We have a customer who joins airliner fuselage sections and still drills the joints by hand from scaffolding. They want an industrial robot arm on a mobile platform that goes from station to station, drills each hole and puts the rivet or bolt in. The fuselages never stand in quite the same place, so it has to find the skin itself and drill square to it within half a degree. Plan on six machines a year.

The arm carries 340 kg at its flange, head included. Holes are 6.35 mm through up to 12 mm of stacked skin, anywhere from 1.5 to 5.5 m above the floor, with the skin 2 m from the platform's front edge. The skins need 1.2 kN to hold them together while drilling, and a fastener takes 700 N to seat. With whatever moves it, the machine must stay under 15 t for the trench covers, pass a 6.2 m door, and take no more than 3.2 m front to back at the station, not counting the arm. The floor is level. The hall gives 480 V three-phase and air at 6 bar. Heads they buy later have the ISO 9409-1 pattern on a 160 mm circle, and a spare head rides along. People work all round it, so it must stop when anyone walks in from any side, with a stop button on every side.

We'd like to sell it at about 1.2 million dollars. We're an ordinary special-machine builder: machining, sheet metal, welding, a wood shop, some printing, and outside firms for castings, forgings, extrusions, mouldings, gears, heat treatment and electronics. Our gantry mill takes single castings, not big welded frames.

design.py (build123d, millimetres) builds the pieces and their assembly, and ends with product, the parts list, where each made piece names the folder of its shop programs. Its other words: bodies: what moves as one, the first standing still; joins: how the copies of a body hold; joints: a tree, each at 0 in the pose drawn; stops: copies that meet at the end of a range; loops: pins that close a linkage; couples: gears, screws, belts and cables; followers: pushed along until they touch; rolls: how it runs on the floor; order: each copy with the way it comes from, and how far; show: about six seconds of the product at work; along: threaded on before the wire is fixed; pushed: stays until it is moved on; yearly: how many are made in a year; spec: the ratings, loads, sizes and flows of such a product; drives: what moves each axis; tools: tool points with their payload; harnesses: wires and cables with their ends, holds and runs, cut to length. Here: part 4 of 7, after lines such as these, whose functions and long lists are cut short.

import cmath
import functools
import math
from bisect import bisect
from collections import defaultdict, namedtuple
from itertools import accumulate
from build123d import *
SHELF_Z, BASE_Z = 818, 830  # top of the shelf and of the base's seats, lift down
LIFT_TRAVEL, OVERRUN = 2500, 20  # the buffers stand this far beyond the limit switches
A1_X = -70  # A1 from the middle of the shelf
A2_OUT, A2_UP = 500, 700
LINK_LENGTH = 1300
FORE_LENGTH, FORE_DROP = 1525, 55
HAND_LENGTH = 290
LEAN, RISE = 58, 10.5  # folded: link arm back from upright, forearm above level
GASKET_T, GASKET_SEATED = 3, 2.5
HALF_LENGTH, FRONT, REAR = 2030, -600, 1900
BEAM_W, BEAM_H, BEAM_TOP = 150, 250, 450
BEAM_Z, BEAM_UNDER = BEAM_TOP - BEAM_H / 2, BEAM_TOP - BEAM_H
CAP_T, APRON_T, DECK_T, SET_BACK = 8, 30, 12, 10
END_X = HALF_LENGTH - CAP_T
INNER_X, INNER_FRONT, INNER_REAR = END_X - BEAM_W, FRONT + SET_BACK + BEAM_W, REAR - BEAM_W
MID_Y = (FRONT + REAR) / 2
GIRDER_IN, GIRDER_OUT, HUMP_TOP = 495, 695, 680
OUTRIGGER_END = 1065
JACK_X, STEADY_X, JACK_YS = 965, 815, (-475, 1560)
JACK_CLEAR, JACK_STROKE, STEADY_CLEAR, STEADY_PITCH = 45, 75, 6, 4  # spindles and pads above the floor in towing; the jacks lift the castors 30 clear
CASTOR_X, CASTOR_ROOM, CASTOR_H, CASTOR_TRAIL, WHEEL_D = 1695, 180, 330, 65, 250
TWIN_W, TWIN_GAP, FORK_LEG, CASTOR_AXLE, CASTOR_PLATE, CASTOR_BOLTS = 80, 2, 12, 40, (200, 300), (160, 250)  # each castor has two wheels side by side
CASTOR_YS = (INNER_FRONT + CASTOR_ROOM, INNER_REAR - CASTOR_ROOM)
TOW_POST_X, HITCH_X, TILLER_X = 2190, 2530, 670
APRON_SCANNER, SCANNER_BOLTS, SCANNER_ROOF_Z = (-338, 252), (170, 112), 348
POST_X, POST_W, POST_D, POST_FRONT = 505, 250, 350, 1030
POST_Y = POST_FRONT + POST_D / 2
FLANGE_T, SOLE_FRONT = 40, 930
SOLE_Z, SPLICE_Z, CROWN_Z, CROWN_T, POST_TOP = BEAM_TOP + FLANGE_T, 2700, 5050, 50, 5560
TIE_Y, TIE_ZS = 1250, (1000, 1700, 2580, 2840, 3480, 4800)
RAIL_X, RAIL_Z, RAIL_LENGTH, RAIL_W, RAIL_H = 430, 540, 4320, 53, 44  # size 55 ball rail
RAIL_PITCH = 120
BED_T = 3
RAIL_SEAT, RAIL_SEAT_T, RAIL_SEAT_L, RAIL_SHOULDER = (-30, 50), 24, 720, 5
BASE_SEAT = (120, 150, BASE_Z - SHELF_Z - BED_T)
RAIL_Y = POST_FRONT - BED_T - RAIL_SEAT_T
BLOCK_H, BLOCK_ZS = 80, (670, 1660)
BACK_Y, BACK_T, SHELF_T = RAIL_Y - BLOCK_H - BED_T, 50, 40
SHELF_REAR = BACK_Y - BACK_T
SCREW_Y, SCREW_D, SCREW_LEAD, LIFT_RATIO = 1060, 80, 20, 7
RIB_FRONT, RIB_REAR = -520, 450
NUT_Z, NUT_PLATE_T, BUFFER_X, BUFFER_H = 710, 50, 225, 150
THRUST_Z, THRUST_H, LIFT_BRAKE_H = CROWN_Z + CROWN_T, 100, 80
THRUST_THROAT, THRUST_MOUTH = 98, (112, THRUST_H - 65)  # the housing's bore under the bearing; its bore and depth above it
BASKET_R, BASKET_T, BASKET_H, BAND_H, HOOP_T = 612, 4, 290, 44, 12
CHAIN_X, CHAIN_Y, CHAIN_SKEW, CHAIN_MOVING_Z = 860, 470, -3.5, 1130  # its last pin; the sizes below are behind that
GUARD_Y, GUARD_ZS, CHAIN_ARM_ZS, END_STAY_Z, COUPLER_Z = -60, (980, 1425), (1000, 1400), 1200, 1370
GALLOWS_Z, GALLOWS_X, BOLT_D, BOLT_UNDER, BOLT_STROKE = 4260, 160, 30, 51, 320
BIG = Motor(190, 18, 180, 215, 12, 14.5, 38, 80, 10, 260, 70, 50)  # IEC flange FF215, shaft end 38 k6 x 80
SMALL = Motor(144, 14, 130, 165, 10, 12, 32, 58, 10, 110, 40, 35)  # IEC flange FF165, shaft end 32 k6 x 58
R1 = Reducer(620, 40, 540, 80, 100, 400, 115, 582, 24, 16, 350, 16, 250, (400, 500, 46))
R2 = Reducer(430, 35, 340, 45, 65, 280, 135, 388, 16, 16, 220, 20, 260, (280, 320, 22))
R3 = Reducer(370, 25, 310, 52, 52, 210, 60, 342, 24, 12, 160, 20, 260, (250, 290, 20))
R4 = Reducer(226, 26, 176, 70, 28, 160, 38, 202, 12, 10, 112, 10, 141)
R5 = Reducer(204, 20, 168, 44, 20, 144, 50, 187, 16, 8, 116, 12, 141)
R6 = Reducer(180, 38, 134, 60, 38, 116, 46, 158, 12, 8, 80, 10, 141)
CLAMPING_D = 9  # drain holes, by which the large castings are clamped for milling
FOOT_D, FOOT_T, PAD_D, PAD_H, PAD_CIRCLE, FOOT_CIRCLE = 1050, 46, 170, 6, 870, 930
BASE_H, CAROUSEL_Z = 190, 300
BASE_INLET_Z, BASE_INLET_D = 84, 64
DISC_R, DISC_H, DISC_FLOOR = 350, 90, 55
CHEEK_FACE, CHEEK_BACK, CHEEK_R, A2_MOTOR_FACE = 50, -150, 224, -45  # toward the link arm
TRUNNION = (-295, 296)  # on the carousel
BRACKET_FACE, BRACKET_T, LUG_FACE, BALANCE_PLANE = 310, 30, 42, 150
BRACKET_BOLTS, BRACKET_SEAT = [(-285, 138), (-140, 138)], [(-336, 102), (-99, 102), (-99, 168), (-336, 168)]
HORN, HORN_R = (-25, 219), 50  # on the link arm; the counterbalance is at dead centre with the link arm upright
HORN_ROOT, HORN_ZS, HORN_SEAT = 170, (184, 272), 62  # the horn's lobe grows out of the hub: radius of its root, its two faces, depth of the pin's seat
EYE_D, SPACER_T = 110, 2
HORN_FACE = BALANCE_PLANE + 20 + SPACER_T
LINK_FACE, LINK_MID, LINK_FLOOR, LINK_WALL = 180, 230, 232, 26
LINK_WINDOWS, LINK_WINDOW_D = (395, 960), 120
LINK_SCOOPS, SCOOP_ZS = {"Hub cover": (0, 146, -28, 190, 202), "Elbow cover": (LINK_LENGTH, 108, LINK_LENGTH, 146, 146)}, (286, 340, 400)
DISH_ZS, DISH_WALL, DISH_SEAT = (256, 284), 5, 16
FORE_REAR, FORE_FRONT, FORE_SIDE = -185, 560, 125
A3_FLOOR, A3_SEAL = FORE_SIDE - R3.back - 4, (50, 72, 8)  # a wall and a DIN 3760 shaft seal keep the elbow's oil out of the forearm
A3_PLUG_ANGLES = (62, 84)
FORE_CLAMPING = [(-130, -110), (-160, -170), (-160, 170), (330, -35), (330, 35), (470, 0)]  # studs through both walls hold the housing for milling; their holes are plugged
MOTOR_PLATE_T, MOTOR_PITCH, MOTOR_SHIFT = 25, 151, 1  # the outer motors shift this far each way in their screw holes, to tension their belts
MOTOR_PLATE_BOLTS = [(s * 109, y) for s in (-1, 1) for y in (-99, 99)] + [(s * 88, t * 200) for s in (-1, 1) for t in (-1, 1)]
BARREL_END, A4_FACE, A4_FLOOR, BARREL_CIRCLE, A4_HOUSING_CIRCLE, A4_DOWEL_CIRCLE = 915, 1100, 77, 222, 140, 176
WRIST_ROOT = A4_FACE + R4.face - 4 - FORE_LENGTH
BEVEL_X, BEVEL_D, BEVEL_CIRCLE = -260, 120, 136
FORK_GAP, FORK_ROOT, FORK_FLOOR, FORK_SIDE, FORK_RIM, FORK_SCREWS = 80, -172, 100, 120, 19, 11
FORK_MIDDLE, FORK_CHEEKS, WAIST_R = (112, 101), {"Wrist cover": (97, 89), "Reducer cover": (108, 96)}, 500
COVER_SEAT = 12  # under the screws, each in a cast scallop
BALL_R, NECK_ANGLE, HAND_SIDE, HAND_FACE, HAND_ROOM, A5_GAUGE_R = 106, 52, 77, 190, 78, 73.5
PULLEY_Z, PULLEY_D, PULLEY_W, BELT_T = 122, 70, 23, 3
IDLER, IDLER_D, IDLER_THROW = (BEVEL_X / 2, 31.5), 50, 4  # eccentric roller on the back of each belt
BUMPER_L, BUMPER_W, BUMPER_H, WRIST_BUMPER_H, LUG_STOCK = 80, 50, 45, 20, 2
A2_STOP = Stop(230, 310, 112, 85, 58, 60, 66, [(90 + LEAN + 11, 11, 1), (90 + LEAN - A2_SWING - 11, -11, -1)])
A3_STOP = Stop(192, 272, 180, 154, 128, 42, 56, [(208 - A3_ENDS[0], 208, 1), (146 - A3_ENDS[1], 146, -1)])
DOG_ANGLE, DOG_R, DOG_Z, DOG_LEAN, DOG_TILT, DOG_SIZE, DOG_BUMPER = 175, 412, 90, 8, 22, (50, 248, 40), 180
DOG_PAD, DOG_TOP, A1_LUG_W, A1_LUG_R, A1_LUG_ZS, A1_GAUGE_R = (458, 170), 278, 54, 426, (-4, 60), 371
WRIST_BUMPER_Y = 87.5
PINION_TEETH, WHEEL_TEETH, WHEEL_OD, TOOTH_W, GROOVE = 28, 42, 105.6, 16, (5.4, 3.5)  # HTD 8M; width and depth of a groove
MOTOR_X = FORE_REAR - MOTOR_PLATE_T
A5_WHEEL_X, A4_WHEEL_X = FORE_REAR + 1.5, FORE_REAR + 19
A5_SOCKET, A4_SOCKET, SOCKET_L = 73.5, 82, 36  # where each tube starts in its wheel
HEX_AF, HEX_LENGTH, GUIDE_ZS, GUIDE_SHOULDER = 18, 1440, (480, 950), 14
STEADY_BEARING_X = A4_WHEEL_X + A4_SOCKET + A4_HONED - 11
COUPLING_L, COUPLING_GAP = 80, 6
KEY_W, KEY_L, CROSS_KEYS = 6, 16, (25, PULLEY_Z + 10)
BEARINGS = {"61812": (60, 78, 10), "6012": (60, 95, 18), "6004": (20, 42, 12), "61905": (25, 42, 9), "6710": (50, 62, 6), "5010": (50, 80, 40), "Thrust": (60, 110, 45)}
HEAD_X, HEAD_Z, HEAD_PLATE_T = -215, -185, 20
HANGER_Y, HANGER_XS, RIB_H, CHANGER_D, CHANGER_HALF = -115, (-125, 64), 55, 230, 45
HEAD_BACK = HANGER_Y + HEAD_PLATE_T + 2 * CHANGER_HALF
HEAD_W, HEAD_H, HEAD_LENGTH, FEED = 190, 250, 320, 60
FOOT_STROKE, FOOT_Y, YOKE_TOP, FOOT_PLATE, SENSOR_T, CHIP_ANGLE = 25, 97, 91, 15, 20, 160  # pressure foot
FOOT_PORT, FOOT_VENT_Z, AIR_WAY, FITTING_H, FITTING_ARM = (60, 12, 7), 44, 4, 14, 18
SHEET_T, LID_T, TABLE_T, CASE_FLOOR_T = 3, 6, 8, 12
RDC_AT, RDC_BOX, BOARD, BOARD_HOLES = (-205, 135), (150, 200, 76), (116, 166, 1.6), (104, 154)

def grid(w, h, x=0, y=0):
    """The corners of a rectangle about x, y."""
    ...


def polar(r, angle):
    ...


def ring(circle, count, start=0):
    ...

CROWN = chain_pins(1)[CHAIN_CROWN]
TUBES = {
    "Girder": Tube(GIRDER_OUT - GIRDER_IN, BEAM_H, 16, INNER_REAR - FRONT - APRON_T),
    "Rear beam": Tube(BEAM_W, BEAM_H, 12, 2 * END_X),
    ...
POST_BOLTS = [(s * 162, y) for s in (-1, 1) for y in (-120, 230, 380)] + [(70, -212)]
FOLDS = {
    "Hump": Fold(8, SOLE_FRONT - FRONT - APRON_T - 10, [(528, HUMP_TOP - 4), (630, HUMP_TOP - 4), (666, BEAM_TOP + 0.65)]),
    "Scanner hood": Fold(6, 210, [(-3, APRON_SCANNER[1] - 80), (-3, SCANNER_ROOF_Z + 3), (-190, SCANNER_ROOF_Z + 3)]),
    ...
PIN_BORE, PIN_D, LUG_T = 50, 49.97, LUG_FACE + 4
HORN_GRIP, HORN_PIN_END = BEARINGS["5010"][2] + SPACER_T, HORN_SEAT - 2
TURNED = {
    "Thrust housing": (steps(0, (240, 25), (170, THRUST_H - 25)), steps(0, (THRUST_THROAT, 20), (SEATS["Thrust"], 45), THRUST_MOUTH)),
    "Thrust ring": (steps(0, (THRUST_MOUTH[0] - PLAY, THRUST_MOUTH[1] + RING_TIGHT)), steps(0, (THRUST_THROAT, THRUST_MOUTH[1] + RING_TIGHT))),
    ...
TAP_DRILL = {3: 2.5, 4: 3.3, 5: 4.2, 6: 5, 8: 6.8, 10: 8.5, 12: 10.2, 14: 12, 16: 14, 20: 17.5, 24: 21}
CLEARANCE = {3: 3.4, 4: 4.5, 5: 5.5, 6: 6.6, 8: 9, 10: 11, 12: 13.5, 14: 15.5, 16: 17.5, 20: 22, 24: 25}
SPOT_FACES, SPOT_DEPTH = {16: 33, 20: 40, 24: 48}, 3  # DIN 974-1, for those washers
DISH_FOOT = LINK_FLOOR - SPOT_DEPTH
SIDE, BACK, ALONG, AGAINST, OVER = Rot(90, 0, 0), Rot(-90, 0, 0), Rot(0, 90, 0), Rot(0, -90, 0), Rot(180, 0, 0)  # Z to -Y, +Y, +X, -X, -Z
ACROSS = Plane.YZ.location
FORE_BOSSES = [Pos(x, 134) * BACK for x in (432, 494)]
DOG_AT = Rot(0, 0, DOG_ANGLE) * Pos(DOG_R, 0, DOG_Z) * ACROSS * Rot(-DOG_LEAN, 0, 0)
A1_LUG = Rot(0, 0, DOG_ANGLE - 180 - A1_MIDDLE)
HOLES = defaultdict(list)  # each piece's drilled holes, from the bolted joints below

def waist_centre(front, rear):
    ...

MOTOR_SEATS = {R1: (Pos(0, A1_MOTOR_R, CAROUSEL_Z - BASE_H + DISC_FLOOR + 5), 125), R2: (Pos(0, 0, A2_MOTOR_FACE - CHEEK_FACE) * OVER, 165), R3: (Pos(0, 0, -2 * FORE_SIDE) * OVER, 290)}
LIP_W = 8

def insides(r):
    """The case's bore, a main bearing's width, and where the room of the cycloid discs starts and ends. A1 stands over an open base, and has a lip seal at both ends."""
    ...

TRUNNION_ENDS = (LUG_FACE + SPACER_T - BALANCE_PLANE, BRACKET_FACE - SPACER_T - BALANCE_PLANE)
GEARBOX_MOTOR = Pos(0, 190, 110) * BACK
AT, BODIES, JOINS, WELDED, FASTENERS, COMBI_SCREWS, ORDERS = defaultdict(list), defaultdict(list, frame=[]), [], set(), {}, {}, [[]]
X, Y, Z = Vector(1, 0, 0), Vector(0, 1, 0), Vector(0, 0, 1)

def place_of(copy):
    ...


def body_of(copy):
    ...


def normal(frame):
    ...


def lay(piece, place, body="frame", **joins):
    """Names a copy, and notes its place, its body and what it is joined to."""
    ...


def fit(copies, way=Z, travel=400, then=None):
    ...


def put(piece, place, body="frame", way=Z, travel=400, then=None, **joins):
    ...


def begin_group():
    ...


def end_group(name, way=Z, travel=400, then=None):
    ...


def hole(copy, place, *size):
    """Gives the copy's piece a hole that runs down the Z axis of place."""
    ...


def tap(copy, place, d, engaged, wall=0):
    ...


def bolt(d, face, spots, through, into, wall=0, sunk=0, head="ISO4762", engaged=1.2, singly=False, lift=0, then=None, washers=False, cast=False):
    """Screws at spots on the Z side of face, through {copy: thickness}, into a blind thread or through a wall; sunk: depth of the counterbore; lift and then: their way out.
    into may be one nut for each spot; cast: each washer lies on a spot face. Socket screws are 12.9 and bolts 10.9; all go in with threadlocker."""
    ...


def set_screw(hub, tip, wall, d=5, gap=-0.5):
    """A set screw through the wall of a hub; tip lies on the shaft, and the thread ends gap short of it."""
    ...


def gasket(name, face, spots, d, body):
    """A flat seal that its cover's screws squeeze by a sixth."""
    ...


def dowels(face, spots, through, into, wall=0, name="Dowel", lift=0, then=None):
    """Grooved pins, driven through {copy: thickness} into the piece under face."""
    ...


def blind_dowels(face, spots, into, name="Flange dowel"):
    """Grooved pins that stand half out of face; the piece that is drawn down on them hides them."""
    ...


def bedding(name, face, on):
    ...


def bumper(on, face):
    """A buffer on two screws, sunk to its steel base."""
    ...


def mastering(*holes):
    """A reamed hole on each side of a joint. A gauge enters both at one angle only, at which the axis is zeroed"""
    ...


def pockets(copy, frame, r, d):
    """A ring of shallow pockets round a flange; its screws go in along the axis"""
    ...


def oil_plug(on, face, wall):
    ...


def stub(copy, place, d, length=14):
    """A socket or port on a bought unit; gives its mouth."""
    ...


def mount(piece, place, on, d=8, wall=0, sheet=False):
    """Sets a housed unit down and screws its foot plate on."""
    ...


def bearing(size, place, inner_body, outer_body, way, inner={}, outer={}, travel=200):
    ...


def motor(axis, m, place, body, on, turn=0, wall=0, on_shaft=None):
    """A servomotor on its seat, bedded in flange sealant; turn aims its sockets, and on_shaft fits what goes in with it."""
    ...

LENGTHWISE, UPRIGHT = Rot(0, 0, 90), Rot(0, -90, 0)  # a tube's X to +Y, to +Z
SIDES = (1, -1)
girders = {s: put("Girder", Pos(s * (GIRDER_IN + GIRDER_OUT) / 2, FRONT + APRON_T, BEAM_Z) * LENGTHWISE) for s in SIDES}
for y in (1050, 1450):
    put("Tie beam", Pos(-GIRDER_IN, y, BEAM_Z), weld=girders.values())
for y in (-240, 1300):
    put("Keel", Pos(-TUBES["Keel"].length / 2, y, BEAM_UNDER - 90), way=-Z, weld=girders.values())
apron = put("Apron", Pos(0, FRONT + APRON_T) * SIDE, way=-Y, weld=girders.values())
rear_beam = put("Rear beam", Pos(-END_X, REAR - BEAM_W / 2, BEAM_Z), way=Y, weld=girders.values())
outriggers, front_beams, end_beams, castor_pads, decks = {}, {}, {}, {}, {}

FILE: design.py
for s in SIDES:
    outward = Rot(0, 0, 90 - 90 * s)
    for y in JACK_YS:
        outriggers[s, y] = beam = put("Outrigger", Pos(s * GIRDER_OUT, y, BEAM_Z) * outward, weld=girders[s])
        put("Jack pad", Pos(s * (JACK_X - 70), y, BEAM_UNDER - 20) * outward, way=-Z, weld=beam)
        cap = put("Outrigger cap", Pos(s * OUTRIGGER_END, y, BEAM_Z) * outward * ACROSS, weld=beam)
        if y < 0:
            front_beams[s] = put("Right front beam" if s > 0 else "Left front beam", Pos(s * (OUTRIGGER_END + CAP_T), INNER_FRONT - BEAM_W / 2, BEAM_Z) * outward, weld=cap)
    cross_beam = put("Cross beam", Pos(s * GIRDER_OUT, MID_Y, BEAM_Z) * outward, weld=girders[s])
    end_beams[s] = put("End beam", Pos(s * (END_X - BEAM_W / 2), (INNER_FRONT + INNER_REAR) / 2, BEAM_Z) * outward * LENGTHWISE * Pos(-TUBES["End beam"].length / 2, 0), weld=[front_beams[s], rear_beam, cross_beam])
    for beam, y, pad_y in zip((front_beams[s], rear_beam), (INNER_FRONT - BEAM_W / 2, REAR - BEAM_W / 2), CASTOR_YS):
        put("Beam cap", Pos(s * END_X, y, BEAM_Z) * outward * ACROSS, weld=beam)
        castor_pads[s, pad_y] = put("Castor pad", Pos(s * CASTOR_X, pad_y, CASTOR_H) * outward, weld=[beam, end_beams[s]])
    decks[s] = put("Right deck" if s > 0 else "Left deck", Pos(0, 0, BEAM_TOP), weld=[front_beams[s], rear_beam, end_beams[s]])
    last = put("Hump wall", Pos(s * 524 - 4, 0) * ACROSS, weld=girders[s])
    hump = put("Hump", Pos(0, FRONT + APRON_T + FOLDS["Hump"].width * (s > 0)) * outward * SIDE, weld=[girders[s], last])
put("Hump pad", Pos(-574, FRONT + 190, HUMP_TOP), travel=60, glue=hump)

# ---------------------------------------------------------------- castors, jacks, covers, corner posts and tow couplings
WHEELS, JACKS, STEADIES, scanners, rear_scanners, tow_arms = [], [], [], {}, {}, {}
for k, ((s, y), pad) in enumerate(castor_pads.items(), 1):
    at = Pos(s * CASTOR_X, y) * Rot(0, 0, 90 - 90 * s)
    twins = {f"{name} {k}": at * Pos(CASTOR_TRAIL, t * (TWIN_W + TWIN_GAP) / 2, WHEEL_D / 2) * SIDE for name, t in zip(("castor", "twin"), SIDES)}
    top, _, *tyres = fit([lay("Castor", at), lay("Castor fork", at, f"swivel {k}"), *[lay("Castor wheel", place, name) for name, place in twins.items()]], -Z)
    bolt(16, at * Pos(0, 0, CASTOR_H) * OVER, grid(*CASTOR_BOLTS), {top: 16}, pad, 30, head="ISO4017")
    WHEELS += [(name, tyre, f"swivel {k}") for name, tyre in zip(twins, tyres)]
for k, ((s, y), beam) in enumerate(outriggers.items(), 1):
    at, steady = Pos(s * JACK_X, y, BEAM_TOP), Pos(s * STEADY_X, y, BEAM_TOP)
    for place, d in ((at, 76), (steady, 50)):
        for face in (place, place * Pos(0, 0, -BEAM_H) * OVER):
            hole(beam, face, d, 16, "through")
    if y < 0:
        nut = put("Steady nut", steady)
        bolt(10, steady, ring(92, 4, 45), {nut: 14}, beam, 16)
    JACKS.append((f"jack {k}", fit([lay("Jack", at), lay("Jack spindle", at, f"jack {k}"), *([lay("Jack cap", at)] if s < 0 else [])], Z, 600)[:2]))
    bolt(16, at, grid(110, 156), {JACKS[-1][1][0]: 20}, beam, 16)
    if y < 0:
        STEADIES.append((f"steady {k}", [nut, put("Steady screw", steady, f"steady {k}", travel=700)]))
        put("Foot pad", steady * Pos(0, 0, STEADY_CLEAR - BEAM_TOP), f"steady {k}", -Z, 150, press=STEADIES[-1][1][1])
face = Pos(-10, FRONT, 260) * SIDE
spots = grid(236, 150)
bolt(10, face, spots, {gasket("Cover gasket", face, spots, 10, "frame"): GASKET_SEATED, put("Large cover", face * Pos(0, 0, GASKET_SEATED), way=-Y): 12}, apron, engaged=1)
face = Pos(322, FRONT, 260) * SIDE
bolt(6, face, grid(108, 160), {put("Small cover", face, way=-Y): 6}, apron)
# The fifth scanner stands ahead of the apron and sweeps the whole working side, 250 above the floor, where the corner posts shade the other two. It is taken off for shipping.
face = Pos(0, FRONT) * SIDE * Pos(APRON_SCANNER)
last = put("Scanner hood", Pos(APRON_SCANNER[0] - FOLDS["Scanner hood"].width / 2, FRONT) * ACROSS, way=-Y)
bolt(10, face, grid(*SCANNER_BOLTS), {last: 6}, apron)
at = Pos(APRON_SCANNER[0], FRONT - 105, SCANNER_ROOF_Z)
front_scanner = put("Scanner", at * OVER * Rot(0, 0, -90), way=-Y)
bolt(6, at, grid(80, 80), {last: 6}, front_scanner, engaged=1)
for s in SIDES:
    outward = Rot(0, 0, 90 - 90 * s)
    begin_group()
    post = put("Corner post", Pos(s * HALF_LENGTH, FRONT + SET_BACK - 6) * outward * SIDE * Pos(0, 0, -6))
    roof = put("Scanner roof", Pos(s * HALF_LENGTH, FRONT - 20, 719) * Rot(0, 90 - 90 * s, 0) * Pos(0, 0, -4), weld=post)
    end_group(f"corner post {s:+}", -Y)
    bolt(10, Pos(s * (HALF_LENGTH - 72), FRONT + SET_BACK, 410) * SIDE, grid(62, 24), {post: 12}, front_beams[s], 12)
    at = Pos(s * (HALF_LENGTH + 110), FRONT + 75, 715)
    scanners[s] = put("Scanner", at * OVER, way=X * s)
    bolt(6, at, grid(80, 80), {roof: 8}, scanners[s])
    for z in (645, 690):
        tap(post, Pos(s * (HALF_LENGTH - 38), FRONT + SET_BACK - 12, z) * SIDE, 8, 12, 12)
    for z in (300, 405):  # they shut the weld vents of the front beam
        tap(front_beams[s], face := Pos(s * (OUTRIGGER_END + 26), FRONT + SET_BACK, z) * SIDE, 8, 12, 12)
        put("Screw M8x20", face, way=-Y, travel=20)
    # The rear scanners look along the rear edge and both ends, 300 above the floor
    at = Pos(s * (HALF_LENGTH + 110), REAR + 110, BEAM_UNDER)
    last = put("Scanner shelf", at * Pos(0, 0, -8) * Rot(0, 0, 45 - 45 * s), way=-Z, travel=100, weld=rear_beam)
    rear_scanners[s] = put("Scanner", at)
    bolt(6, at * OVER, grid(80, 80), {last: 8}, rear_scanners[s])
    tow = Pos(0, (INNER_FRONT + INNER_REAR) / 2) * outward
    begin_group()
    flange = put("Tow flange", tow * Pos(END_X, 0, BEAM_Z) * ACROSS)
    last = put("Tow stub", tow * Pos(END_X + 20, 0, BEAM_Z), weld=flange)
    last = put("Tow post", tow * Pos(TOW_POST_X, 0, 66) * UPRIGHT, weld=last)
    tow_arms[s] = put("Tow arm", tow * Pos(TOW_POST_X + 40, 10) * SIDE, weld=last)
    end_group(f"tow coupling {s:+}", X * s)
    bolt(12, tow * Pos(END_X, 0, BEAM_Z) * ACROSS, grid(190, 140), {flange: 20}, end_beams[s], 12)

# ---------------------------------------------------------------- column: two welded halves
# After welding the halves are lined up on trestles and clamped. A magnetic drill then cuts the splice's screw holes, reams its dowel holes through both plates at once,
# and drills the rails' threads from the rails themselves. Shelf and carriage plate are drilled after welding too
posts, caps, flanges = {}, {}, {}
CHAIN_AT = Pos(CHAIN_X, CHAIN_Y) * Rot(0, 0, CHAIN_SKEW)
BOLT_AT = CHAIN_AT * Pos(GALLOWS_X, CROWN.real, round(CROWN.imag) - BOLT_UNDER) * ACROSS
flange_at = lambda s, z: Pos(s * POST_X, POST_Y, z + FLANGE_T / 2) * Rot(0, 90 - 90 * s, 0) * Pos(0, 0, -FLANGE_T / 2)
post_bolts = lambda s: [(s * (POST_X + x), POST_Y + y) for x, y in POST_BOLTS]
for half, low, high in (("Lower", SOLE_Z, SPLICE_Z), ("Upper", SPLICE_Z + FLANGE_T, POST_TOP)):
    begin_group()
    for s in SIDES:
        if half == "Lower" and s > 0:
            sole = put("Column sole", Pos(0, 0, BEAM_TOP))
        ties = [put("Column tie", Pos(POST_W / 2 - POST_X, TIE_Y, z), way=-X, weld=posts[half, 1]) for z in TIE_ZS if low < z < high and s < 0]
        posts[half, s] = post = put(f"{half} {'right' if s > 0 else 'left'} post", Pos(s * POST_X, POST_Y, low) * UPRIGHT, way=X * s, weld=ties + [sole] * (half == "Lower"))
        flanges[half, s] = sole if half == "Lower" else put("Post flange", flange_at(s, SPLICE_Z), way=-Z, weld=post)
        caps[half, s] = put(*(("Post cap", flange_at(s, high - FLANGE_T)) if half == "Lower" else ("Post lid", Pos(s * POST_X, POST_Y, high - CAP_T))), weld=post)
        for x in (-80, 80):
            put(f"{half} stay", Pos(s * POST_X + x - 12.5, POST_FRONT + POST_D, low) * ACROSS, way=Y, weld=[post, flanges[half, s]])
    if half == "Upper":
        stop_plates = {s: put("Stop plate", Pos(s * BUFFER_X, SCREW_Y, NUT_Z + LIFT_TRAVEL + OVERRUN + BUFFER_H), way=-Y, weld=ties[1]) for s in SIDES}
        for last in stop_plates.values():
            put("Stop gusset", place_of(last) * Pos(-12.5, TIE_Y - 80 - SCREW_Y, 40) * ACROSS, way=-Y, weld=[last, ties[1]])
        ledges = [put("Crown ledge", Pos(s * (POST_X - POST_W / 2 - 45), POST_Y, CROWN_Z - CROWN_T), way=-Y, weld=posts[half, s]) for s in SIDES]
        last = put("Chain gallows", Pos(0, 0, GALLOWS_Z), way=X, weld=posts[half, 1])
        gallows = put("Gallows cheek", BOLT_AT, way=-Z, weld=last)
    end_group(f"{half.lower()} column")
    for s in SIDES:
        if half == "Lower":
            bolt(16, Pos(s * 595, 0, BEAM_TOP), [(0, 960), *[(x, y) for x in (-55, 55) for y in (1420, 1560, 1700)]], {sole: FLANGE_T}, girders[s], 16, singly=True)
        else:
            bolt(20, Pos(0, 0, SPLICE_Z), post_bolts(s), {flanges[half, s]: FLANGE_T}, caps["Lower", s], FLANGE_T, singly=True)
            dowels(Pos(s * POST_X, POST_Y, SPLICE_Z), [(-162, 160), (162, 160)], {flanges[half, s]: FLANGE_T}, caps["Lower", s], FLANGE_T, "Large dowel")
blocks = []
for s in SIDES:
    under = []
    for z in range(RAIL_Z + RAIL_SEAT_L // 2, RAIL_Z + RAIL_LENGTH, RAIL_SEAT_L):
        face, post = Pos(s * RAIL_X, POST_FRONT, z) * SIDE * Rot(0, 0, 90 - 90 * s), posts["Lower" if z < SPLICE_Z else "Upper", s]
        bed = bedding("Rail bedding", face, post)
        last = put("Rail seat", face * Pos(0, 0, BED_T), way=-Y, glue=bed)
        for spot in grid(40, 4 * RAIL_PITCH, 2):  # jacking screws
            hole(bed, face * Pos(*spot, BED_T), CLEARANCE[8], BED_T, "through")
            set_screw(last, face * Pos(spot), BED_T + RAIL_SEAT_T, 8, BED_T)
        under.append((face, post, {bed: BED_T, last: RAIL_SEAT_T}))
    rail = put("Rail", Pos(s * RAIL_X, RAIL_Y, RAIL_Z) * Rot(0, 0, 180), way=-Y)
    for face, post, through in under:
        bolt(14, face, [(0, y) for y in range((RAIL_PITCH - RAIL_SEAT_L) // 2, RAIL_SEAT_L // 2, RAIL_PITCH)], through | {rail: RAIL_H}, post, 16, 20)
    blocks += [put("Rail block", Pos(s * RAIL_X, RAIL_Y, z) * Rot(0, 0, 180), "carriage", Z, POST_TOP) for z in BLOCK_ZS]
    for face, on in ((Pos(s * BUFFER_X, SCREW_Y, SOLE_Z), sole), (place_of(stop_plates[s]) * OVER, stop_plates[s])):
        bolt(12, face, [(0, 0)], {put("Lift buffer", face, way=-Y): BUFFER_H}, on, sunk=BUFFER_H - 20)
block_beds = {copy: bedding("Block bedding", Pos(place_of(copy).position) * Pos(0, -BLOCK_H) * SIDE, copy) for copy in blocks}
# Two switches see the carriage plate's edge at the ends of the travel; the lower one is also the lift's reference
lift_switches = [mount("Lift switch", Pos(535, POST_FRONT, z) * SIDE, posts[half, 1], 6, 16) for half, z in (("Lower", 760), ("Upper", 1780 + LIFT_TRAVEL))]
face = Pos(0, SCREW_Y, SOLE_Z)
bolt(12, face, ring(130, 4, 45), {put("Foot bearing", face): 16}, sole)

# ---------------------------------------------------------------- carriage and lift drive
RIB_X, RIB_Z = 420, SHELF_Z - SHELF_T - 65
begin_group()
back = put("Carriage plate", Pos(0, BACK_Y) * SIDE, "carriage")
shelf = put("Shelf", Pos(0, 0, SHELF_Z - SHELF_T), "carriage", -Y, weld=back)
nut_plate = put("Nut plate", Pos(0, SCREW_Y, NUT_Z - NUT_PLATE_T), "carriage", Y, weld=back)
for s in SIDES:
    last = put("Shelf rib", Pos(s * RIB_X, RIB_FRONT, RIB_Z) * LENGTHWISE, "carriage", -Z, weld=shelf)
    put("Shelf haunch", Pos(s * RAIL_X - 20, 0, SHELF_Z - SHELF_T) * ACROSS, "carriage", -Z, weld=[last, shelf, back])
    put("Rib cap", Pos(place_of(last).position) * SIDE, "carriage", -Y, weld=last)
    put("Shelf gusset", Pos(s * 535 - 20, SHELF_REAR, SHELF_Z) * ACROSS, "carriage", weld=[shelf, back])
    put("Nut gusset", Pos(s * 125 - 15, BACK_Y, NUT_Z) * ACROSS, "carriage", weld=[nut_plate, back])
for y in (-180, 180):
    put("Shelf tie", Pos(50 - RIB_X, y, RIB_Z), "carriage", -Z, weld=shelf)
last = put("Shelf horn", Pos(485, -400, SHELF_Z - SHELF_T) * SIDE, "carriage", -Z, weld=shelf)
for x in (490, 690):
    put("Horn gusset", Pos(x, -490, SHELF_Z - SHELF_T - 10) * ACROSS, "carriage", -Z, weld=last)
arms = [put("Chain arm", Pos(0, 0, z), "carriage", X, weld=back) for z in CHAIN_ARM_ZS]
chain_plate = put("Chain plate", CHAIN_AT * Pos(0, GUARD_Y) * SIDE, "carriage", weld=arms)
screw_axis = Pos(0, SCREW_Y)
# The carriage rests on the nut's flange. The safety nut under it runs clear, and takes the load if the balls are lost
face = screw_axis * Pos(0, 0, NUT_Z - NUT_PLATE_T)
ball_screw, ball_nut, _ = fit([lay("Ball screw", screw_axis, "lift screw"), lay("Ball nut", face, "carriage"), lay("Safety nut", face, "carriage")], -Z, POST_TOP)
bolt(16, face * OVER, ring(160, 6), {ball_nut: 25}, nut_plate, engaged=1.5)
end_group("carriage", Z, 45, -Y * 2000)
for copy, bed in block_beds.items():
    bolt(12, place_of(bed), grid(75, 95), {bed: BED_T, back: BACK_T}, copy)
crown = put("Crown plate", Pos(0, 0, CROWN_Z), travel=600)
for ledge in ledges:
    bolt(16, place_of(ledge) * Pos(0, 0, CROWN_T), [(0, y) for y in (-115, 0, 115)], {crown: CROWN_T}, ledge)
face = screw_axis * Pos(0, 0, THRUST_Z)
thrust_housing = put("Thrust housing", face)
bolt(16, face, ring(206, 6), {thrust_housing: 25}, crown)
bearing("Thrust", face * Pos(0, 0, 20), "lift screw", "frame", Z, {"press": ball_screw}, {"press": thrust_housing})
put("Lock nut", face * Pos(0, 0, 65), "lift screw")
# The brake's flange clamps the bearing's outer ring through a ring that is ground to fit, so the screw is held upward too, when the carriage is driven onto its buffers or its packing
put("Thrust ring", face * Pos(0, 0, THRUST_H - THRUST_MOUTH[1]))
# A second brake acts on the screw itself, so that motor and gearbox can be changed with the carriage up
BRAKE_AT = face * Pos(0, 0, THRUST_H)
lift_brake, _ = fit([lay("Lift brake", BRAKE_AT), lay("Lift brake hub", BRAKE_AT, "lift screw")])
bolt(10, BRAKE_AT, ring(144, 4), {lift_brake: LIFT_BRAKE_H}, thrust_housing, sunk=12)
GEARBOX_AT = BRAKE_AT * Pos(0, 0, LIFT_BRAKE_H)
gearbox = fit([lay("Lift gearbox", GEARBOX_AT), lay("Lift gearbox output", GEARBOX_AT, "lift screw"), lay("Lift gearbox input", GEARBOX_AT * GEARBOX_MOTOR, "lift rotor")])
bolt(10, GEARBOX_AT, ring(144, 4, 45), {gearbox[0]: 210}, lift_brake, sunk=170)
motor("lift", BIG, GEARBOX_AT * GEARBOX_MOTOR, "frame", gearbox[0])

# ---------------------------------------------------------------- basket
BASKET_AT = Pos(0, 0, SHELF_Z)
begin_group()
bands = [put("Basket band", BASKET_AT * Pos(0, 0, z) * Rot(0, 0, 22.5 + turn), "carriage") for z in (4, 112) for turn in (0, 180)]
uprights = {}
for k in range(8):
    radial = BASKET_AT * Rot(0, 0, 22.5 + 45 * k) * Pos(BASKET_R, 0)
    touched = [b for j, b in enumerate(bands) if k % 4 == 0 or j % 2 == k // 4]
    uprights[k] = put(*(("Basket bar", radial * Pos(-6, 0) * ACROSS) if k in (3, 4) else ("Basket mount" if k in (2, 5) else "Basket foot", radial * Pos(0, 20) * SIDE)), "carriage", weld=touched)
for half in (0, 1):
    put("Basket hoop", BASKET_AT * Pos(0, 0, BASKET_H) * Rot(0, 0, 22.5 + 180 * half), "carriage", weld=[uprights[(4 * half + k) % 8] for k in range(5)])
end_group("basket", travel=POST_TOP)
for k in (0, 1, 2, 5, 6, 7):
    bolt(8, BASKET_AT, [polar(BASKET_R - 32, 22.5 + 45 * k)], {uprights[k]: 6}, shelf)

# ---------------------------------------------------------------- the arm's frames: X along the link, Z toward the link arm's side
BASE_AT = Pos(A1_X, 0, BASE_Z)
CAROUSEL_AT = BASE_AT * Pos(0, 0, CAROUSEL_Z)
SHOULDER = BASE_AT * Pos(A2_OUT, 0, A2_UP) * SIDE
LINK_AT = SHOULDER * Rot(0, 0, 90 + LEAN)
ELBOW = LINK_AT * Pos(LINK_LENGTH, 0) * Rot(0, 0, RISE - 90 - LEAN)
FORE_AT = ELBOW * Pos(0, -FORE_DROP)
WRIST_AT = FORE_AT * Pos(FORE_LENGTH, 0)
BEVEL_AT = WRIST_AT * Pos(BEVEL_X, 0)
HAND_AT = WRIST_AT * Rot(0, 0, -90 - RISE)
HEAD_AT = Pos((HAND_AT * Pos(HAND_LENGTH, 0)).position)
FORWARD = Plane(FORE_AT).x_dir
on_forearm = lambda x, y=0: FORE_AT * Pos(x, y) * ALONG


def main_reducer(axis, r, place, housing, moves):
    """Case, main bearings, seals, carrier, two cycloid discs and the input gear. The discs ride with the carrier and do not orbit"""
    name, body, (_, width, low, high) = axis.upper(), body_of(housing), insides(r)
    parts = [lay(f"{name} reducer case", place, body), lay(f"{name} reducer carrier", place, moves), lay(f"{name} reducer input", place * MOTOR_SEATS[r][0], f"{axis} rotor"),
             *[lay(f"{name} main bearing", place * Pos(0, 0, z), body) for z in (low - 4 - width, high + 4)], *[lay(f"{name} lip seal", place * Pos(0, 0, z), body) for z in [r.nose - LIP_W] + [-r.back] * (r is R1)],
             lay(f"{name} O ring", place * Pos(0, 0, 1.6), body), *[lay(f"{name} cycloid disc", place * Pos(0, 0, z) * Rot(0, 0, turn), moves) for z, turn in ((low, 0), ((low + high) / 2 + 1, 180))]]
    fit(parts, normal(place))
    bolt(r.screw, place, ring(r.circle, r.count, 180 / r.count), {parts[0]: r.thick}, housing, engaged=1.5 if r is R3 else 1.2)
    return parts[1:3]


def pivot_pin(name, place, lug, rim, wall):
    """A pin that slides in from outside and has a thread for a puller; a screw through the lug's rim keeps it."""
    pin = put(name, place, body_of(lug), normal(place), 500)
    tap(pin, place * Pos(0, 0, TURNED[name][0][-1][1]), 12, 18)
    hole(lug, place * rim * Pos(0, 0, PIN_BORE / 2 + wall), CLEARANCE[10], wall + 0.6, "through")
    bolt(10, place * rim * Pos(0, 0, PIN_D / 2), [(0, 0)], {lug: wall + (PIN_BORE - PIN_D) / 2}, pin)


def output_bolts(r, place, carrier, through, spots=None):
    bolt(r.out_screw, place * Pos(0, 0, r.face), spots or ring(r.out_circle, 12, 15), through, carrier, washers=True, cast=True)


def cover_scoop(name):
    at = LINK_AT * Pos(LINK_SCOOPS[name][0], 0)
    hole(link, at * Pos(0, 0, LINK_FLOOR), SPOT_FACES[16], SPOT_DEPTH, "seat")
    bolt(8, at * Pos(0, 0, DISH_FOOT), [(0, 0)], {put(name, at, "link arm", -Y, 200): DISH_SEAT + SPOT_DEPTH}, link)


# ---------------------------------------------------------------- A1 and A2; the arm is built on a stand
base_seats = []
for k in range(4):
    face = Pos(A1_X, 0, SHELF_Z) * Rot(0, 0, 45 + 90 * k) * Pos(FOOT_CIRCLE / 2 - 10, 0)
    bed = bedding("Base bedding", face, shelf)
    base_seats.append((face, {bed: BED_T, put("Base seat", face * Pos(0, 0, BED_T), "carriage", glue=bed): BASE_SEAT[2]}))
face = Pos(A1_X, 0, SHELF_Z)
bolt(5, face, ring(756, 4), {put("Glide liner", face, "carriage"): SHEET_T}, shelf)
begin_group()
base = put("Base", BASE_AT, "carriage")
INLET = BASE_AT * Pos(0, 412, BASE_INLET_Z) * BACK
hole(base, INLET, BASE_INLET_D, 82, "through")
put("Inlet grommet", INLET, "carriage", Y, 90, press=base)
for spot in ring(980, 4):
    hole(base, BASE_AT * Pos(*spot, FOOT_T), CLAMPING_D, FOOT_T - PAD_H, "through")
DOG_PIVOT = BASE_AT * DOG_AT
a1_buffers = [bumper(base, DOG_PIVOT * Rot(0, 0, -s * DOG_TILT) * Pos(s * (DOG_SIZE[0] / 2 + BUMPER_H), DOG_BUMPER, DOG_SIZE[2] / 2 + 2) * Rot(0, -90 * s, 0) * LENGTHWISE) for s in SIDES]
face = DOG_PIVOT * Pos(0, 0, -4)
tap(base, face, 20, 27)
put("Dog washer", face, "carriage", normal(face), 60)
dog = put("Stop dog", DOG_PIVOT * Rot(0, 0, -DOG_TILT), "dog", normal(face), 60)
hole(dog, DOG_PIVOT * Pos(0, 0, DOG_SIZE[2]), 25, DOG_SIZE[2], "ream")
put("Shoulder screw", face, "carriage", normal(face), 80)
at = BASE_AT * Pos(0, 0, BASE_H)
a1_carrier, a1_input = main_reducer("a1", R1, at, base, "carousel")
carousel = put("Carousel", CAROUSEL_AT, "carousel")
for angle in (42, 60, 120, 275, 305, 335):
    hole(carousel, CAROUSEL_AT * Pos(*polar(280, angle), DISC_FLOOR), CLAMPING_D, DISC_FLOOR - 8, "through")
output_bolts(R1, at, a1_carrier, {carousel: DISC_FLOOR - 5}, [polar(R1.out_circle / 2, a) for a in (135, *(165 + 13.5 * k for k in range(12)))])
bolt(R1.out_screw, at * Pos(0, 0, R1.face), [polar(R1.out_circle / 2, a) for a in (70, 110)], {carousel: DISC_FLOOR - 5}, a1_carrier, sunk=20)
dowels(at * Pos(0, 0, R1.face), [polar(145, 226)], {carousel: DISC_FLOOR - 5}, a1_carrier, name="Large dowel")  # clocks the motor to its input gear
mastering((carousel, CAROUSEL_AT * A1_LUG * Pos(A1_GAUGE_R, 0, A1_LUG_ZS[1]), A1_LUG_ZS[1] - A1_LUG_ZS[0]), (base, BASE_AT * Pos(*polar(A1_GAUGE_R, DOG_ANGLE), DOG_TOP)))

hole(a1_carrier, at * Pos(0, -110, R1.face), 10, R1.face - insides(R1)[3], "through")  # oil way
oil_plug(carousel, CAROUSEL_AT * Pos(0, -110, DISC_FLOOR), DISC_FLOOR - 5)
for angle in (90, 270):
    oil_plug(carousel, SHOULDER * Pos(*polar(155, angle), A2_MOTOR_FACE + 5) * OVER, -A2_MOTOR_FACE - 5)
RDC = CAROUSEL_AT * Pos(*RDC_AT, DISC_H + 4)
rdc_box = put("Converter box", RDC, "carousel", Z, 150)
bolt(6, RDC, grid(50, 80), {rdc_box: 8}, carousel)
pillars = []
for spot in grid(*BOARD_HOLES):
    tap(rdc_box, RDC * Pos(*spot, 8), 3, 6, 8)
    pillars.append(lay("Board pillar", RDC * Pos(*spot, 8), "carousel"))
fit(pillars, Z, 80)
board = put("Converter board", RDC * Pos(0, 0, 20), "carousel", Z, 80)
FASTENERS["Screw M3x6"] = (3, 6, "ISO4762")
fit([lay("Screw M3x6", RDC * Pos(*spot, 20 + BOARD[2]), "carousel") for spot in grid(*BOARD_HOLES)], Z, 60)
motor("a1", BIG, place_of(a1_input), "carousel", carousel, 90)
at = SHOULDER * Pos(0, 0, CHEEK_FACE)
a2_carrier, a2_input = main_reducer("a2", R2, at, carousel, "link arm")
motor("a2", BIG, place_of(a2_input), "carousel", carousel, 180)
on_lug = lambda stop, angle, side: Rot(0, 0, angle) * Pos((stop.r0 + stop.r1) / 2, side * BUMPER_H, stop.z) * Rot(90 * side, 0, 0)
a2_buffers = [bumper(carousel, SHOULDER * on_lug(A2_STOP, angle, side)) for angle, _, side in A2_STOP.ends]

# ---------------------------------------------------------------- counterbalance
PIVOT, HORN_AT = CAROUSEL_AT * SIDE * Pos(*TRUNNION), LINK_AT * Pos(*HORN)
ROD = HORN_AT.position - PIVOT.position
BALANCE_AT = PIVOT * Pos(0, 0, BALANCE_PLANE) * Rot(0, 0, math.degrees(math.atan2(ROD.Z, ROD.X)))
ports = [BALANCE_AT * Pos(340, s * 104) * AGAINST for s in SIDES]
begin_group()
cylinder, *_, rod = fit([lay("Balance cylinder", BALANCE_AT, "balance"), lay("Balance shroud", BALANCE_AT, "balance"), *[lay("Accumulator", port, "balance") for port in ports], lay("Balance rod", BALANCE_AT * Pos(ROD.length, 0), "balance rod")])
for port in ports:
    tap(cylinder, port, 24, 20)
for place, way in ((BALANCE_AT * Pos(0, 0, TRUNNION_ENDS[0]), Y), (BALANCE_AT * Pos(0, 0, TRUNNION_ENDS[1]) * OVER, -Y)):
    bearing("5010", place, "carousel", "balance", way, outer={"press": cylinder})
bearing("5010", HORN_AT * Pos(0, 0, HORN_FACE - SPACER_T) * OVER, "link arm", "balance rod", -Y, outer={"press": rod})
put("Pivot spacer", PIVOT * Pos(0, 0, LUG_FACE), "carousel", Y, 30)
horn_pin = put("Horn pin", HORN_AT * Pos(0, 0, HORN_FACE), "link arm", Y, 150)
put("Pivot spacer", HORN_AT * Pos(0, 0, HORN_FACE - SPACER_T), "link arm", -Y, 80)
end_group("counterbalance", Z - X, 80, -Y * 600)
put("Pivot spacer", PIVOT * Pos(0, 0, BRACKET_FACE - SPACER_T), "carousel", -Y, 30)
face = CAROUSEL_AT * SIDE * Pos(0, 0, BRACKET_FACE)
bracket = put("Balance bracket", face, "carousel", -Y)
bolt(24, face, BRACKET_BOLTS, {bracket: BRACKET_T}, carousel, 48, head="ISO4017", engaged=1.5, washers=True)
hole(bracket, PIVOT * Pos(0, 0, BRACKET_FACE + BRACKET_T), PIN_BORE, BRACKET_T, "ream")
hole(carousel, PIVOT * Pos(0, 0, LUG_FACE), PIN_BORE, LUG_T, "ream")
pivot_pin("Trunnion pin", PIVOT * Pos(0, 0, LUG_FACE), carousel, Pos(0, 0, -LUG_T / 2) * BACK, 23)
link = put("Link arm", LINK_AT, "link arm", -Y)
for x, z in zip(LINK_WINDOWS, (396, 370)):
    for spot in grid(50, 70, x):
        hole(link, LINK_AT * Pos(*spot, z), CLAMPING_D, LINK_WALL + 10, "through")
output_bolts(R2, at, a2_carrier, {link: LINK_FLOOR - LINK_FACE - 5})
cover_scoop("Hub cover")
# One screw draws the horn pin into its seat, so that its head clamps the rod eye's inner ring and the spacer against the horn
bolt(16, HORN_AT * Pos(0, 0, HORN_FACE + HORN_PIN_END), [(0, 0)], {link: HORN_ZS[1] - HORN_FACE - HORN_PIN_END}, horn_pin, washers=True, cast=True)

# ---------------------------------------------------------------- A3 and the forearm
begin_group()
forearm = put("Forearm housing", FORE_AT, "forearm")
for pad in FORE_BOSSES:
    tap(forearm, FORE_AT * pad, 10, 14)
for side in (Location(), OVER):
    faces = [FORE_AT * Pos(spot) * side * Pos(0, 0, FORE_SIDE - 4) for spot in FORE_CLAMPING]
    for face in faces:
        hole(forearm, face, CLAMPING_D, 38, "through")
    fit([lay("Blanking plug", face * Pos(0, 0, -7), "forearm", press=forearm) for face in faces], normal(face), 40)
put("A3 input seal", ELBOW * Pos(0, 0, A3_FLOOR - A3_SEAL[2]), "forearm", -Y, 100, press=forearm)
for angle in A3_PLUG_ANGLES:
    face = ELBOW * Rot(0, 0, angle) * Pos(R3.flange / 2, 0, A3_FLOOR + 8) * ALONG
    oil_plug(forearm, face, (R3.flange - R3.spigot) / 2 + 1)
a3_buffers = [bumper(forearm, ELBOW * on_lug(A3_STOP, angle, side)) for angle, _, side in A3_STOP.ends]
for stop, frame, on, link_frame in ((A2_STOP, SHOULDER, carousel, LINK_AT), (A3_STOP, ELBOW, forearm, LINK_AT * Pos(LINK_LENGTH, 0))):
    angle, struck, side = stop.ends[1]
    mastering((on, frame * Rot(0, 0, angle) * Pos(stop.r1 + 1, side * (BUMPER_H + stop.lug_w / 2), stop.z) * ALONG), (link, link_frame * Rot(0, 0, struck) * Pos(stop.r1 + 1, -side * 24, stop.z) * ALONG))
at = ELBOW * Pos(0, 0, FORE_SIDE)
a3_carrier, a3_input = main_reducer("a3", R3, at, forearm, "link arm")
motor("a3", BIG, place_of(a3_input), "forearm", forearm, 180)
end_group("elbow", Y, 200)
output_bolts(R3, at, a3_carrier, {link: LINK_FLOOR - LINK_FACE - 5})
cover_scoop("Elbow cover")
extension = put("Extension", on_forearm(FORE_FRONT), "forearm", FORWARD)
# On aluminium the M10 screws are tightened to 55 N m (32 kN) and the M12 to 95 N m (47 kN): about 150 MPa under their washers.
bolt(10, on_forearm(FORE_FRONT), ring(BARREL_CIRCLE, 16, 11.25), {extension: 22}, forearm, engaged=1.7, singly=True, washers=True)
dowels(on_forearm(FORE_FRONT), ring(BARREL_CIRCLE, 2), {extension: 22}, forearm)  # in place of a spigot: the housing is too long to stand on end in the mill
face, spots = on_forearm(BARREL_END), ring(A4_DOWEL_CIRCLE, 2, 15)  # two dowels pass A4's torque and keep its zero
a4_housing = put("A4 housing", face, "forearm", FORWARD, press=blind_dowels(face, spots, extension))
for spot in spots:
    hole(a4_housing, face * Pos(*spot) * OVER, *HOLES["Extension"][-1][2:5])
bolt(12, face, ring(A4_HOUSING_CIRCLE, 12), {a4_housing: A4_FLOOR}, extension, engaged=1.6, washers=True)
at = on_forearm(A4_FACE)
a4_case, a4_carrier, a4_input = fit([lay("A4 reducer case", at, "forearm"), lay("A4 reducer carrier", at, "wrist"), lay("A4 reducer input", at, "a4 shaft")], FORWARD)
bolt(R4.screw, at, ring(R4.circle, R4.count, 15), {a4_case: R4.thick}, a4_housing, sunk=4, engaged=1.7)

# ---------------------------------------------------------------- wrist
wrist = put("Wrist body", WRIST_AT, "wrist", FORWARD)
bolt(R4.out_screw, at * Pos(0, 0, R4.face), ring(R4.out_circle, 12, 15), {wrist: 22}, a4_carrier)
bevel_case, a5_bevel, a6_bevel, a5_bevel_in, a6_bevel_in = fit([lay("Bevel case", BEVEL_AT, "wrist"), lay("Bevel output", BEVEL_AT * OVER, "a5 bevel"), lay("Bevel output", BEVEL_AT, "a6 bevel"),
                                                                 lay("A5 bevel input", BEVEL_AT * AGAINST, "a5 shaft"), lay("A6 bevel input", BEVEL_AT * ALONG, "a6 rotor")], Y, 300)
bolt(6, BEVEL_AT * OVER * Pos(0, 0, FORK_FLOOR), ring(BEVEL_CIRCLE, 4, 45), {bevel_case: 10}, wrist)
face = WRIST_AT * Pos(FORK_ROOT, 0) * ALONG
bolt(5, face, grid(122, 126), {put("Throat cover", face, "wrist", FORWARD): 3}, wrist)
a5_buffers = [put("Wrist buffer", face * Pos(0, s * WRIST_BUMPER_Y), "wrist", FORWARD, 30) for s in (-1, 1)]
for last in a5_buffers:
    bolt(6, place_of(last), [(0, 0)], {last: WRIST_BUMPER_H}, wrist, sunk=WRIST_BUMPER_H - 4)
hand = put("Swivel housing", HAND_AT, "hand", FORWARD)
pockets(a4_housing, on_forearm(A4_FACE - 14), 113, 14)
pockets(wrist, WRIST_AT * Pos(WRIST_ROOT + 12, 0) * ALONG, 109, 14)
pockets(hand, HAND_AT * Pos(HAND_FACE - 11, 0) * ALONG, R6.flange / 2, 12)
mastering((a4_housing, FORE_AT * Pos(A4_FACE - 14, 113) * BACK), (wrist, WRIST_AT * Pos(WRIST_ROOT + 12, 109) * BACK))
mastering((wrist, HAND_AT * Pos(A5_GAUGE_R, 0, FORK_FLOOR), FORK_FLOOR - FORK_GAP), (hand, HAND_AT * Pos(A5_GAUGE_R, 0, HAND_SIDE)))
at = HAND_AT * Pos(HAND_FACE, 0) * ALONG
a6_case, a6_carrier, a6_mitre, a6_input = fit([lay("A6 reducer case", at, "hand"), lay("A6 reducer carrier", at, "flange"), lay("A6 reducer shaft", HAND_AT * ALONG, "a6 mitre"),
                                               lay("A6 reducer input", WRIST_AT, "a6 input")], -Z, 280)
bolt(R6.screw, at, ring(R6.circle, R6.count, 15), {a6_case: R6.thick}, hand, sunk=9)
a5_case, a5_carrier, a5_input = fit([lay("A5 reducer case", WRIST_AT * OVER, "wrist"), lay("A5 reducer carrier", HAND_AT * OVER, "hand"), lay("A5 reducer input", WRIST_AT * OVER, "a5 input")], Y, 200)
bolt(R5.screw, WRIST_AT * OVER * Pos(0, 0, FORK_FLOOR), ring(R5.circle, R5.count, 180 / R5.count), {a5_case: R5.thick}, wrist, FORK_FLOOR - FORK_GAP, 9)
bolt(R5.out_screw, HAND_AT * OVER * Pos(0, 0, R5.face), [polar(R5.out_circle / 2, s * a) for s in SIDES for a in (52, 79, 106, 133)] + [polar(R5.out_circle / 2, 180)], {a5_carrier: FORK_SIDE - R5.face}, hand, sunk=16)
# Both seats of the trunnion are slip fits with retaining compound, as nothing could back a press there; the rings on them stand still to their loads.
a5_ring, _ = bearing("6012", WRIST_AT * Pos(0, 0, 59), "wrist", "hand", -Y, outer={"press": hand})
trunnion = put("Wrist trunnion", WRIST_AT, "wrist", -Y, glue=a5_ring)
bolt(6, WRIST_AT * Pos(0, 0, FORK_FLOOR), ring(118, 6), {trunnion: 12}, wrist, FORK_FLOOR - FORK_GAP)
begin_group()
cross_shaft = put("Cross shaft", WRIST_AT, "a6 input")
put("Key", WRIST_AT * Pos(6.5, 0, CROSS_KEYS[0]), "a6 input", FORWARD, 30, press=cross_shaft)  # keyseats are P9, and drawn at the key's width
end_group("cross shaft", -Y)
bearing("6004", WRIST_AT * Pos(0, 0, FORK_FLOOR), "a6 input", "wrist", -Y, {"press": cross_shaft}, {"glue": trunnion})
face = WRIST_AT * Pos(0, 0, FORK_FLOOR + BEARINGS["6004"][2])
bolt(4, face, ring(64, 4, 45), {put("Bearing retainer", face, "wrist", -Y): 2}, trunnion)
put("Key", WRIST_AT * Pos(6.5, 0, CROSS_KEYS[1]), "a6 input", FORWARD, 30, press=cross_shaft)
BELTS = []
for axis, side, shafts in (("a5", OVER, (a5_input, a5_bevel)), ("a6", Location(), (cross_shaft, a6_bevel))):
    way = normal(WRIST_AT * side)
    pulleys = [put("Pulley", at * side, body_of(on), way) for at, on in zip((WRIST_AT, BEVEL_AT), shafts)]
    for pulley in pulleys:
        set_screw(pulley, place_of(pulley) * Pos(0, 10, PULLEY_Z + PULLEY_W / 2) * BACK, PULLEY_D / 2 - 10)
    belt = lay("Belt", WRIST_AT * side, "wrist")
    ORDERS[-1].append({"put": [belt], "in_place": "wound"})  # the endless belt is slipped slack over the flanges
    at = WRIST_AT * side * Pos(IDLER)
    hub, roller = fit([lay("Idler hub", at, "wrist"), lay("Idler roller", at, f"{axis} idler")], way, 100)
    bolt(8, at * Pos(0, 0, FORK_FLOOR), [(-IDLER_THROW, 0)], {hub: PULLEY_Z + PULLEY_W - FORK_FLOOR}, wrist, FORK_FLOOR - FORK_GAP, 9)
    BELTS += [{"follows": f"{axis} bevel", "drive": f"{axis} input", "between": pulleys[::-1], "belt": belt},
              {"follows": f"{axis} idler", "drive": f"{axis} input", "between": [roller, pulleys[0]], "belt": belt, "crossed": True}]
    face = WRIST_AT * side * Pos(0, 0, FORK_SIDE)
    name = "Reducer cover" if axis == "a5" else "Wrist cover"
    cover, centre, (front, rear) = put(name, face, "wrist", way), waist_centre(*FORK_CHEEKS[name]), (r - FORK_SCREWS for r in FORK_CHEEKS[name])
    spots = [(x, centre.Y - math.sqrt((WAIST_R + FORK_SCREWS) ** 2 - (x - centre.X) ** 2)) for x in (-85, -140, -195)] + [(BEVEL_X + x, y) for x, y in (polar(rear, a) for a in (90, 125, 162))]
    bolt(5, face, [(x, s * y) for x, y in spots for s in SIDES], {cover: COVER_SEAT}, wrist)
    bolt(5, face, [polar(front, a) for a in range(-90, 91, 45)], {cover: COVER_SEAT}, a5_case if axis == "a5" else wrist)

# ---------------------------------------------------------------- the three drive shafts and their motors
# Wheels, tubes, plate, outer motors and belts are put together and tensioned on the bench, and go into the forearm as one; the A6 motor follows with its shaft.
begin_group()
a5_wheel = put("A5 wheel", on_forearm(A5_WHEEL_X), "a5 shaft")
a5_tube = put("A5 tube", FORE_AT * Pos(A5_WHEEL_X + A5_SOCKET, 0) * SIDE, "a5 shaft", FORWARD, press=a5_wheel)
_, rear_ring = bearing("61812", on_forearm(FORE_REAR - 10), "a5 shaft", "forearm", -FORWARD, {"glue": a5_wheel})
_, front_ring = bearing("61812", on_forearm(A4_WHEEL_X + 3), "a5 shaft", "a4 shaft", FORWARD, {"glue": a5_wheel}, travel=1500)
bearing("6710", on_forearm(STEADY_BEARING_X), "a5 shaft", "a4 shaft", FORWARD, {"glue": a5_tube}, travel=800)
begin_group()
a4_wheel = put("A4 wheel", on_forearm(A4_WHEEL_X), "a4 shaft", glue=front_ring)
put("A4 tube", FORE_AT * Pos(A4_WHEEL_X + A4_SOCKET, 0) * SIDE, "a4 shaft", FORWARD, press=a4_wheel)
end_group("A4 shaft", FORWARD, 1500)
motor_plate = put("Motor plate", on_forearm(MOTOR_X), "forearm", -FORWARD, glue=rear_ring)
motor_at = lambda y: FORE_AT * Pos(MOTOR_X, y) * AGAINST * Rot(0, 0, 180)
for axis, y, belt_wheel in (("a5", -MOTOR_PITCH, a5_wheel), ("a4", MOTOR_PITCH, a4_wheel)):
    motor(axis, SMALL, motor_at(y), "forearm", motor_plate, wall=MOTOR_PLATE_T)
    pulley = put("Motor pulley", on_forearm(A4_WHEEL_X + TOOTH_W, y) * OVER if y > 0 else on_forearm(A5_WHEEL_X, y), f"{axis} rotor", FORWARD, 100)
    set_screw(pulley, place_of(pulley) * Pos(0, -SMALL.shaft / 2, TOOTH_W + 5) * SIDE, 11.5)
    belt = lay("Motor belt", place_of(belt_wheel) * Rot(0, 0, math.copysign(90, -y)), "forearm")
    ORDERS[-1].append({"put": [belt], "in_place": "wound"})
    BELTS.append({"follows": f"{axis} rotor", "drive": f"{axis} shaft", "between": [pulley, belt_wheel], "belt": belt})
end_group("wrist drive", -FORWARD, 1600)
bolt(10, FORE_AT * Pos(FORE_REAR, 0) * AGAINST, MOTOR_PLATE_BOLTS, {motor_plate: MOTOR_PLATE_T}, forearm, engaged=1.5, washers=True)
dowels(FORE_AT * Pos(FORE_REAR, 0) * AGAINST, [(s * 109, s * 55) for s in SIDES], {motor_plate: MOTOR_PLATE_T}, forearm)


def a6_shaft():
    coupling = put("Coupling", on_forearm(MOTOR_X + COUPLING_GAP), "a6 rotor", FORWARD)
    at = place_of(put("A6 shaft", on_forearm(MOTOR_X + SMALL.length), "a6 rotor", FORWARD))
    hole(coupling, at * Pos(TURNED["Coupling"][0][0][0], 0, 2) * ALONG, 12, 20, "through")  # run-out of the keyway
    for z, r in ((-26, SMALL.shaft / 2), (14, HEX_AF / 2)):
        set_screw(coupling, at * Pos(0, r, z) * BACK, TURNED["Coupling"][0][0][0] - r)
    for z in GUIDE_ZS:
        bush = put("Guide bush", at * Pos(0, 0, z), "a6 rotor", FORWARD, 1000)
        set_screw(bush, at * Pos(0, HEX_AF / 2, z + 6) * BACK, TURNED["Guide bush"][0][0][0] - HEX_AF / 2)
        bearing("61905", at * Pos(0, 0, z + GUIDE_SHOULDER), "a6 rotor", "a5 shaft", FORWARD, {"press": bush}, travel=1000)
    end_group("A6 shaft", -FORWARD, 1600)


begin_group()
motor("a6", SMALL, motor_at(0), "forearm", motor_plate, wall=MOTOR_PLATE_T, on_shaft=a6_shaft)

# ---------------------------------------------------------------- tool flange, hanger and drilling head
at = HAND_AT * Pos(HAND_FACE + R6.face, 0) * ALONG
tool_flange = put("Tool flange", at * Pos(0, 0, -4), "flange", -Z, 200)
bolt(R6.out_screw, at, ring(R6.out_circle, 12)[1:], {tool_flange: 26}, a6_carrier)
dowels(at, ring(R6.out_circle, 1), {tool_flange: 26}, a6_carrier)
mastering((hand, HAND_AT * Pos(HAND_FACE - 11, R6.flange / 2) * BACK), (tool_flange, HAND_AT * Pos(HAND_FACE + R6.face + 12, 65) * BACK))
on_head = lambda y: HEAD_AT * Pos(HEAD_X, y, HEAD_Z) * BACK
begin_group()
head_beam = put("Head beam", HEAD_AT * Pos(0, 0, -HEAD_PLATE_T), "flange")
hanger = put("Head hanger", HEAD_AT * Pos(HEAD_X, HANGER_Y + HEAD_PLATE_T, HEAD_Z) * SIDE, "flange", -Z, weld=head_beam)
head_ribs = [put("Head rib", HEAD_AT * Pos(0, y) * SIDE, "flange", weld=head_beam) for y in (HANGER_Y + 10, -HANGER_Y)]
for x in (HANGER_XS[0] + 1, HANGER_XS[1] - 13):
    put("Hanger cheek", HEAD_AT * Pos(HEAD_X + x, 0, -HEAD_PLATE_T) * ACROSS, "flange", -Z, weld=[head_beam, hanger])
hose_bracket = put("Hose bracket", HEAD_AT * Pos(-315, HANGER_Y, 40) * SIDE, "flange", -Y, weld=head_ribs[0])
hole(head_beam, HEAD_AT, 50, HEAD_PLATE_T, "ream")
put("Centring plug", HEAD_AT * Pos(0, 0, 1 - HEAD_PLATE_T), "flange", press=head_beam)
end_group("hanger", -Z, 12, X * 600)
bolt(12, HEAD_AT * OVER, ring(160, 12)[1:], {head_beam: HEAD_PLATE_T}, tool_flange, 25)
dowels(HEAD_AT * OVER, ring(160, 1), {head_beam: HEAD_PLATE_T}, tool_flange, 25, "Flange dowel")
at = on_head(HANGER_Y + HEAD_PLATE_T)
master, tool_side = fit([lay("Changer master", at, "flange"), lay("Changer tool", at * Pos(0, 0, CHANGER_HALF), "flange")], Y)
bolt(12, at * OVER, [polar(95, a) for a in (-66, 66, -114, 114)], {hanger: HEAD_PLATE_T}, master, sunk=12.5)
dowels(at * OVER, ring(150, 2, 90), {hanger: HEAD_PLATE_T}, master)
head_back = put("Head back", on_head(HEAD_BACK), "flange", Y)
bolt(12, on_head(HEAD_BACK), ring(190, 4, 45), {head_back: HEAD_PLATE_T}, tool_side, washers=True)
dowels(on_head(HEAD_BACK), ring(150, 2, 90), {head_back: HEAD_PLATE_T}, tool_side)
FRONT_PLATE = on_head(HEAD_BACK + HEAD_LENGTH)
begin_group()
head_front = put("Head front", FRONT_PLATE, "flange")
# Two guided air cylinders press the padded nose on the skin with up to 1.4 kN before the quill feeds. The sensor under the nose reports that force,
# and the two moments by which the arm squares the nose to the skin
# One hose feeds the space behind both pistons, through a tee on the first cylinder and an elbow on the second; each rod side has a breather
foot_cylinders, foot_fittings = [], []
for s in SIDES:
    at = FRONT_PLATE * Pos(0, s * FOOT_Y, HEAD_PLATE_T)
    foot_cylinders.append(fit([last := lay("Foot cylinder", at, "flange"), lay("Foot yoke", at, "foot")], Y))
    hole(last, face := at * Pos(FOOT_PORT) * ALONG, TAP_DRILL[8], 7, "through", 8, 7)
    foot_fittings.append(put("Air tee" if s > 0 else "Air elbow", face, "flange", X, 30))
    stub(last, at * Pos(*FOOT_PORT[:2], FOOT_VENT_Z) * ALONG, 10, 6)
    bolt(8, at * OVER, grid(56, 38), {head_front: HEAD_PLATE_T}, foot_cylinders[-1][0], sunk=9)
drill_unit, quill, spindle = fit([lay("Drill unit", FRONT_PLATE, "flange"), lay("Quill", FRONT_PLATE, "quill"), lay("Spindle", FRONT_PLATE, "spindle")], -Y)
bolt(8, FRONT_PLATE, ring(128, 4, 45), {head_front: HEAD_PLATE_T}, drill_unit)
at = FRONT_PLATE * Pos(0, 0, HEAD_PLATE_T + YOKE_TOP)
foot_plate = put("Foot plate", at, "foot", Y)
for s, (_, yoke) in zip(SIDES, foot_cylinders):
    bolt(8, at, [(x, s * FOOT_Y) for x in (-22, 22)], {foot_plate: FOOT_PLATE}, yoke, 12)
force_sensor = put("Force sensor", at * Pos(0, 0, FOOT_PLATE), "foot", Y)
nose = put("Nose", at * Pos(0, 0, FOOT_PLATE + SENSOR_T), "foot", Y)
bolt(6, place_of(force_sensor), ring(100, 4, 25), {force_sensor: SENSOR_T, nose: 10}, foot_plate, FOOT_PLATE, engaged=1.6)
